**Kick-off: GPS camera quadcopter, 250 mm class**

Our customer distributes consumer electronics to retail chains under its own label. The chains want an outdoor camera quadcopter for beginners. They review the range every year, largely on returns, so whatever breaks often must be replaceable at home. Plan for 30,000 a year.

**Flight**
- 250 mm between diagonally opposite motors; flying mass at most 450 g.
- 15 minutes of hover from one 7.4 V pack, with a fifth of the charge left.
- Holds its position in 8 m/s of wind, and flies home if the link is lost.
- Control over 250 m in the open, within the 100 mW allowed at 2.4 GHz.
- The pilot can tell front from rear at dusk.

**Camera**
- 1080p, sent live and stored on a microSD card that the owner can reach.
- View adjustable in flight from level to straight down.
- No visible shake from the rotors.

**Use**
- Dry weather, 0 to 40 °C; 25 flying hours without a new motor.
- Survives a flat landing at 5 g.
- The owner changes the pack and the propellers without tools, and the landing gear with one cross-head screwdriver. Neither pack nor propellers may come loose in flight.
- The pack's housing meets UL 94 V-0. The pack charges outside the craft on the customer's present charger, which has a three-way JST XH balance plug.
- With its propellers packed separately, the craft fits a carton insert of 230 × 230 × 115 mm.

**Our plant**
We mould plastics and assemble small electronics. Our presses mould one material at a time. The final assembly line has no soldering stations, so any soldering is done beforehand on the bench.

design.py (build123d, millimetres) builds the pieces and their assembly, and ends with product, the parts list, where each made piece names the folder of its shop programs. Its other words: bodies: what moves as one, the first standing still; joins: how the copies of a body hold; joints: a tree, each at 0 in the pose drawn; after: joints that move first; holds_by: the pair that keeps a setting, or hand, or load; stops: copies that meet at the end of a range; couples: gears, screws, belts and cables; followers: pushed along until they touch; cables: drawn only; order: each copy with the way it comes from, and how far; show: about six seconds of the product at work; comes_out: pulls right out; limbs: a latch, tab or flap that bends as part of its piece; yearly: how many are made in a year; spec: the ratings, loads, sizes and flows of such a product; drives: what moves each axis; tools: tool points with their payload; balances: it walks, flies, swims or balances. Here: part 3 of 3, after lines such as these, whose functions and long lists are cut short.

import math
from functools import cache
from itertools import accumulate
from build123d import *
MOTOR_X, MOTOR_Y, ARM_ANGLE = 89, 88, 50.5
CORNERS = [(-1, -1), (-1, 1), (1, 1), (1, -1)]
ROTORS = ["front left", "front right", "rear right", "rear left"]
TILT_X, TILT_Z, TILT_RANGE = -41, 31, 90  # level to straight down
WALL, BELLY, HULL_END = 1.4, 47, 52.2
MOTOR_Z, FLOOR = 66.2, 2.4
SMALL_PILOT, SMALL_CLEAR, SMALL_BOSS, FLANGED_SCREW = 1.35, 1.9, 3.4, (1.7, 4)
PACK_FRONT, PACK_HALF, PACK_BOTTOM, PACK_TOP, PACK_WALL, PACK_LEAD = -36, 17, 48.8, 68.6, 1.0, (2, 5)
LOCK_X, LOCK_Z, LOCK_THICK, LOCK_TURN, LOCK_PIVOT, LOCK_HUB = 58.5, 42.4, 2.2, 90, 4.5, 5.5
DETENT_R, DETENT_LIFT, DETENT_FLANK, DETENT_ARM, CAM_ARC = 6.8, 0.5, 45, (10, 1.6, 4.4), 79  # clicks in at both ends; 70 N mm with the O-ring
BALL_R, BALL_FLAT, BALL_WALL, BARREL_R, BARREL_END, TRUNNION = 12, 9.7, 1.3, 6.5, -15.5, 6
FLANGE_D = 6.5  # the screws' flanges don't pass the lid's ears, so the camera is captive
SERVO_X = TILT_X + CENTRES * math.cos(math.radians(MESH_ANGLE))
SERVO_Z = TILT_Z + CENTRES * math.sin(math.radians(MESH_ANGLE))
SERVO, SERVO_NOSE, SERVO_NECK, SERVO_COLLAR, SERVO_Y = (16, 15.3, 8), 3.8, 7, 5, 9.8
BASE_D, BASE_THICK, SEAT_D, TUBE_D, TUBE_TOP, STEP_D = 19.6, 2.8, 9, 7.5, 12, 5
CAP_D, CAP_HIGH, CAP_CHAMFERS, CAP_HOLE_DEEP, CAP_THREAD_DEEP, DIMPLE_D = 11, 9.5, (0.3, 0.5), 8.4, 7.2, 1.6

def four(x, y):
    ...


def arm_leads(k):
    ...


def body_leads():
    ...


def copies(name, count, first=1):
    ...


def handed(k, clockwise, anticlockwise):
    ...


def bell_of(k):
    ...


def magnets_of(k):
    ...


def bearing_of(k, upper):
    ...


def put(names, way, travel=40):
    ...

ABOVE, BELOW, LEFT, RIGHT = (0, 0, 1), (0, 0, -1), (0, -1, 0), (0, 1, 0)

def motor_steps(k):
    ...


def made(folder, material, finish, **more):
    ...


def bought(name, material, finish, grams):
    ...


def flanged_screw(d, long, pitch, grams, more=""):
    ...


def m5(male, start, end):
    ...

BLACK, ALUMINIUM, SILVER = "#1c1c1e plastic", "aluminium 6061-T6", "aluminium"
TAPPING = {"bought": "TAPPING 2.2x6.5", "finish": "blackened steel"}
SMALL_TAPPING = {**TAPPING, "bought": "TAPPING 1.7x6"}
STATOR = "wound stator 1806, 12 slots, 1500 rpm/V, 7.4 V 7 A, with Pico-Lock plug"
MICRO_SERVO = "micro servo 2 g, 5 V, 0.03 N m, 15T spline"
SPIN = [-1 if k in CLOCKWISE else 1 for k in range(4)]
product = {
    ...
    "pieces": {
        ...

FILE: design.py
        "Propeller CW": made("propeller_cw", "PA6", BLACK),
        "Propeller CCW": made("propeller_ccw", "PA6", BLACK),
        "Cap left-hand": made("cap_left", ALUMINIUM, SILVER, threads=m5(False, 0, CAP_THREAD_DEEP)),
        "Cap right-hand": made("cap_right", ALUMINIUM, SILVER, threads=m5(False, 0, CAP_THREAD_DEEP)),
        "Camera case": made("camera_case", "ABS", BLACK),
        "Camera lid": made("camera_lid", "ABS", BLACK),
        "Head left": made("head_left", "ABS", BLACK),
        "Head right": made("head_right", "ABS", BLACK),
        "Tilt plate": made("tilt_plate", "acetal (POM)", BLACK),
        "Tilt gear": made("tilt_gear", "acetal (POM)", "white plastic"),
        "Servo pinion": made("servo_pinion", "acetal (POM)", "white plastic"),
        "Friction washer": made("friction_washer", "felt", "black felt"),
        "Heat sink": made("heat_sink", "aluminium 6063-T6", "black anodised aluminium"),
        "Cell pad": made("cell_pad", "foam", "dark grey foam"),
        "Battery case": made("battery_case", "PC-ABS V0", BLACK),
        "Battery lid": made("battery_lid", "PC-ABS V0", BLACK),
        "Battery lock": made("battery_lock", "acetal (POM)", BLACK),
        "Stator": bought(STATOR, "electrical steel", "dark grey paint", 5.4),
        "Winding": bought(STATOR, "copper", "copper", 3),
        "Magnet": bought("arc magnet NdFeB N45H 4 x 7 x 1.4", "NdFeB", "nickel", 0.26),
        "Bearing outer ring": bought("ball bearing MR63ZZ 3x6x2.5", "steel", "steel", 0.19),
        "Bearing inner ring": bought("ball bearing MR63ZZ 3x6x2.5", "steel", "steel", 0.09),
        "Shim": bought("shim washer 3 x 4.4 x 0.2", "brass", "brass", 0.013),
        "E-clip": {"bought": "DIN6799 2.3"},
        "Grip ring": {"bought": "ORING 5x1"},
        "GPS module": bought("GPS module with 18 mm patch antenna, 3.3 V 50 mA", "ceramic", "#c9b08a plastic", 8),
        "Compass module": bought("three-axis compass module, I2C, 3.3 V 1 mA", "FR4", "green plastic", 0.3),
        "Radio antenna": bought("adhesive foil antenna 2.4 GHz", "polyimide", "black plastic", 0.3),
        "Wi-Fi antenna": bought("adhesive foil antenna 5 GHz", "polyimide", "black plastic", 0.3),
        "Camera module": bought("camera module 1080p with M8 lens and 20-way micro-coax lead, 3.3 V", "plastic and glass", "#0b0d16 plastic", 1.5),
        "Video board": bought("Wi-Fi video module 5 GHz with microSD slot and 5 V servo output, 7.4 V 2 W", "FR4", "green plastic", 5),
        "Damper": bought("hollow silicone damper grommet 7 x 6, wall 0.4, 30 Shore A, 1 N/mm", "silicone", "black rubber", 0.12),
        "Servo case": bought(MICRO_SERVO, "plastic", "blue plastic", 2.1),
        "Servo output": bought(MICRO_SERVO, "plastic", "white plastic", 0.1),
        "Cell": bought("lithium polymer pouch cell 783078, 3.7 V 1800 mAh 25C", "lithium polymer", "aluminium", 43),
        "Protection board": bought("2S charge protection module with balance socket, thermistor and 50 A short-circuit fuse", "FR4", "green plastic", 1.5),
        "Battery socket": bought("XT60 female board connector, 30 A steady, 60 A peak", "nylon and brass", "yellow plastic", 3.3),
        "Battery plug": bought("XT60 male connector in a panel holder, 30 A steady, 60 A peak", "nylon and brass", "yellow plastic", 4),
        "Friction ring": {"bought": "ORING 4.5x1.5"},
        "Lock screw": flanged_screw(2.2, 6.5, 0.8, 0.4),
        **{f"{where} screw": flanged_screw(*FLANGED_SCREW, 0.6, 0.15, f", flange {FLANGE_D}") for where in ("Gear", "Camera")},
        **{f"{where} screw": SMALL_TAPPING for where in ("Servo", "Lid")},
        "Motor screw": {"bought": "ISO7045 M2x5"},  # this and the next are set with a thread locker that ABS and PC bear
        "Lens screw": {"bought": "ISO7045 M2x6"},
        "Skid screw": {**TAPPING, "bought": "TAPPING 2.2x9.5"},
        **{f"{where} screw": TAPPING for where in ("Shell", "Controller", "Tunnel", "Board", "Plug", "Video")},
    },
    "bodies": {
        "frame": ["Lower shell-1"],
        **{f"{name} rotor": [bell_of(k), *magnets_of(k), bearing_of(k, 0)[1], bearing_of(k, 1)[1], handed(k, "Propeller CW", "Propeller CCW"),
                             handed(k, "Cap left-hand", "Cap right-hand"),
                             *[f"{piece}-{k + 1}" for piece in ("Rotor sleeve", "Magnet cage", "Shaft", "Shim", "E-clip", "Grip ring")]] for k, name in enumerate(ROTORS)},
        "camera head": ["Head left-1", "Head right-1", "Camera module-1", "Tilt gear-1", "Gear screw-1"],
        "servo pinion": ["Servo output-1", "Servo pinion-1", "Gear screw-2"],
        "battery": ["Battery case-1", "Battery lid-1", "Cell-1", "Cell-2", "Cell pad-1", "Protection board-1", "Battery socket-1", "Friction ring-1", "Lock screw-1"],
        "battery lock": ["Battery lock-1"],
    },
    "joins": [
        *[join for k in range(4) for join in (
            [f"Stator-{k + 1}", f"Motor base-{k + 1}", "glue"],
            *[[bearing_of(k, upper)[0], f"Motor base-{k + 1}", "press"] for upper in (0, 1)],
            [f"Shaft-{k + 1}", bell_of(k), "press"],  # with a retaining compound
            [f"Rotor sleeve-{k + 1}", bell_of(k), "press"],
            *[[copy, f"Rotor sleeve-{k + 1}", "glue"] for copy in (f"Magnet cage-{k + 1}", *magnets_of(k))],
            [f"Light board-{k + 1}", f"Light lens-{k + 1}", "glue"],
            [f"Skid pad-{k + 1}", "Skid-1" if CORNERS[k][1] < 0 else "Skid-2", "glue"])],
        ["Tail window-1", "Upper shell-1", "glue"],
        ["GPS shield-1", "GPS tray-1", "glue"],
        ["GPS module-1", "GPS shield-1", "glue"],
        ["Barometer foam-1", "GPS tray-1", "glue"],
        ["Radio antenna-1", "Battery tunnel-1", "glue"],
        ["Compass module-1", "Battery tunnel-1", "glue"],
        ["Wi-Fi antenna-1", "Camera case-1", "glue"],
        ["Heat sink-1", "Video board-1", "glue"],  # thermal tape
        ["Head left-1", "Head right-1", "glue"],
        ["Camera module-1", "Head right-1", "glue"],
        ["Tilt gear-1", "Head right-1", "press"],
        ["Battery lid-1", "Battery case-1", "weld"],  # ultrasonic
        ["Cell pad-1", "Battery case-1", "glue"],
        ["Cell-1", "Battery case-1", "glue"],
        ["Cell-2", "Cell-1", "glue"],
        ["Protection board-1", "Battery case-1", "glue"],
        ["Battery socket-1", "Protection board-1", "solder"],
    ],
    "joints": [
        *[{"name": name, "type": "hinge", "on": "frame", "moves": f"{name} rotor", "at": [x, y, MOTOR_Z + TUBE_TOP / 2], "axis": [0, 0, 1]}
          for name, (x, y) in zip(ROTORS, four(MOTOR_X, MOTOR_Y))],
        {"name": "camera tilt", "type": "hinge", "on": "frame", "moves": "camera head", "at": [TILT_X, 0, TILT_Z], "axis": [0, -1, 0], "range": [0, TILT_RANGE]},
        {"name": "servo", "type": "hinge", "on": "frame", "moves": "servo pinion", "at": [SERVO_X, SERVO_Y, SERVO_Z], "axis": [0, -1, 0]},
        {"name": "battery", "type": "slide", "on": "frame", "moves": "battery", "at": [0, 0, PACK_BOTTOM + 10], "axis": [1, 0, 0], "range": [0, 105],
         "comes_out": True, "after": {"lock": LOCK_TURN}},
        {"name": "lock", "type": "hinge", "on": "battery", "moves": "battery lock", "at": [LOCK_X, 0, LOCK_Z + 1], "axis": [0, 0, 1], "range": [0, LOCK_TURN],
         "holds_by": ["Friction ring-1", "Battery lock-1"]},
    ],
    "limbs": [{"name": "detent", "of": "Battery lock-1", "box": [[0.2 - DETENT_ARM[0], -DETENT_R - 3, -DETENT_ARM[2]], [3, 0.4 - DETENT_R, BELLY - LOCK_Z]],
               "at": [LOCK_X - DETENT_ARM[0], -DETENT_R - 0.3 - DETENT_ARM[1] / 2, LOCK_Z], "axis": [0, 0, -1], "range": [0, 4]}],
    "followers": [{"joint": "detent", "between": ["detent", "Battery case-1"], "toward": -1}],
    "stops": [
        {"joint": "lock", "at": 0, "between": ["Battery lock-1", "Battery case-1"]},
        {"joint": "lock", "at": LOCK_TURN, "between": ["Battery lock-1", "Battery case-1"]},
        {"joint": "battery", "at": 0, "between": ["Battery case-1", "Lower shell-1"]},
    ],
    "couples": [{"follows": "servo", "drive": "camera tilt", "ratio": -1, "between": ["Servo pinion-1", "Tilt gear-1"]}],
    # 6.4 mN m an ampere, less 0.35 A of idle current: 4.3 A steady and 7 A at the peak; 11,100 rpm unloaded at 7.4 V.
    # At 7.4 V a propeller lifts 2 N, and the four together twice the craft's weight.
    "drives": [
        *[{"joint": name, "by": [f"Stator-{k + 1}", f"Rotor sleeve-{k + 1}"], "rated": 0.025, "peak": 0.042, "speed": 66600} for k, name in enumerate(ROTORS)],
        {"joint": "camera tilt", "by": ["Servo case-1", "Servo output-1"], "rated": 0.01, "peak": 0.027, "speed": 400},
    ],
    "tools": [{"on": "Camera module-1", "at": [TILT_X + BARREL_END, 0, TILT_Z], "payload_kg": 0}],
    # Rails
    #   7.4 V, 18 A steady and 29.3 A peak: two cells (45 A), short-circuit fuse, XT60, 16 AWG pair, planes of the flight board.
    #   The pack's module guards charging only; nothing cuts the current in flight, and the flight board lands on a low pack.
    #   7.4 V, 7 A peak an arm: two 24 AWG pairs and four Pico-Lock contacts to each speed controller, which limits at 7 A by its shunt.
    #   7.4 V, 1.1 A behind a resettable fuse and a switch of the flight board: video module. It is off while the craft waits on the ground.
    #   3.3 V, 0.15 A (0.25 A while the radio sends): regulator of the flight board, for processor, sensors, radio, GPS and compass.
    #   3.3 V, 10 mA: regulator of each speed controller.  5 V, 0.3 A: regulator of the video module, for the servo.
    # Loads and inputs
    #   Each speed controller: a six-core pigtail, soldered on the bench, to the arm's socket (supply, throttle pulse, lights' return).
    #   Each motor: three 24 AWG phase leads to the socket on its speed controller, which reads the rotor's angle from the back-EMF. No brakes, no encoders.
    #   Each light: a pair to the small socket on its speed controller, switched by the flight board; it shines red in front, green behind.
    #   GPS and compass: a four-core loom each. Video module: a six-core loom. Servo: three cores to the video module.
    #   Image sensor: twenty 42 AWG micro-coax cores in one sleeve. Antennas: a coax each, with a U.FL plug.
    #   Stop: the transmitter's disarm command ends the throttle pulses, a lost link starts the flight home, pulling the pack isolates everything.
    "cables": [*[cable for k in range(4) for cable in arm_leads(k)], *body_leads()],
    "order": [
        {"put": ["Lower shell-1"]},
        *[step for k in range(4) for step in motor_steps(k)],
        put(copies("Speed controller", 4), ABOVE),
        put(copies("Controller screw", 4), ABOVE),
        {"group": "head", "steps": [{"put": ["Head right-1"]}, put("Camera module-1", LEFT), put("Head left-1", LEFT)]},
        {"group": "tilt", "steps": [{"put": ["Tilt plate-1"]}, put(["Servo case-1", "Servo output-1"], LEFT), put("Servo screw-1", LEFT), put("Friction washer-1", LEFT),
                                    put("@head", LEFT), put("Tilt gear-1", RIGHT), put("Servo pinion-1", RIGHT), put(copies("Gear screw", 2), RIGHT)]},
        {"group": "video", "steps": [{"put": ["Video board-1"]}, put("Heat sink-1", BELOW)]},
        {"group": "lid", "steps": [{"put": ["Camera lid-1"]}, put(copies("Damper", 3), ABOVE)]},
        {"group": "camera", "steps": [{"put": ["Camera case-1"]}, put("Wi-Fi antenna-1", ABOVE), put("@tilt", ABOVE), put("@video", ABOVE), put(copies("Video screw", 2), ABOVE),
                                      put("@lid", ABOVE), put(copies("Lid screw", 3), ABOVE)]},
        put("Battery plug-1", ABOVE),
        put(copies("Plug screw", 2), ABOVE),
        {"group": "tunnel", "steps": [{"put": ["Battery tunnel-1"]}, put(["Radio antenna-1", "Compass module-1"], ABOVE)]},
        put("@tunnel", ABOVE),
        put(copies("Tunnel screw", 4), ABOVE),
        put("Flight board-1", ABOVE),
        {"group": "tray", "steps": [{"put": ["GPS tray-1"]}, put("Barometer foam-1", BELOW), put("GPS shield-1", ABOVE), put("GPS module-1", ABOVE)]},
        put("@tray", ABOVE),
        put(copies("Board screw", 4), ABOVE),
        # All leads are plugged in now; the camera's loom is passed out through the belly
        {"group": "canopy", "steps": [{"put": ["Upper shell-1"]}, put("Tail window-1", BELOW)]},
        put("@canopy", ABOVE, 50),
        put(copies("Shell screw", 8), BELOW),
        put(copies("Skid", 2), BELOW),
        put(copies("Skid screw", 4), BELOW, 15),
        put(copies("Skid pad", 4), BELOW),
        put("@camera", BELOW),
        put(copies("Camera screw", 3), BELOW),
        put(copies("Propeller CW", 2) + copies("Propeller CCW", 2), ABOVE),
        put(copies("Grip ring", 4), ABOVE),
        put(copies("Cap left-hand", 2) + copies("Cap right-hand", 2), ABOVE),
        {"group": "guard", "steps": [{"put": ["Protection board-1"]}, put("Battery socket-1", ABOVE)]},
        {"group": "pack", "steps": [{"put": ["Battery case-1"]}, put("Cell pad-1", ABOVE), put("Cell-1", ABOVE), put("Cell-2", ABOVE), put("@guard", ABOVE),
                                    put("Battery lid-1", ABOVE)]},
        put("@pack", (1, 0, 0), 110),
        # The lock is fitted to the pack on the bench and stands open while the pack slides in
        put("Battery lock-1", BELOW, 20),
        put("Friction ring-1", BELOW, 20),
        put("Lock screw-1", BELOW, 20),
    ],
    "show": [
        {"light": True, "seconds": 0.5},
        {"move": {name: 540 * spin for name, spin in zip(ROTORS, SPIN)}, "seconds": 1.5},
        {"move": {**{name: 2340 * spin for name, spin in zip(ROTORS, SPIN)}, "camera tilt": TILT_RANGE}, "seconds": 2, "steady": True},
        {"move": {**{name: 4140 * spin for name, spin in zip(ROTORS, SPIN)}, "camera tilt": 0}, "seconds": 2, "steady": True},
    ],
    "spec": {"grams": 397, "volts": 7.4, "run_hours": 0.25,
             "loads": [{"on": bell_of(0), "newtons": 2.3, "way": list(ABOVE)}, {"on": "Upper shell-1", "newtons": 20, "way": list(BELOW)}]},
}
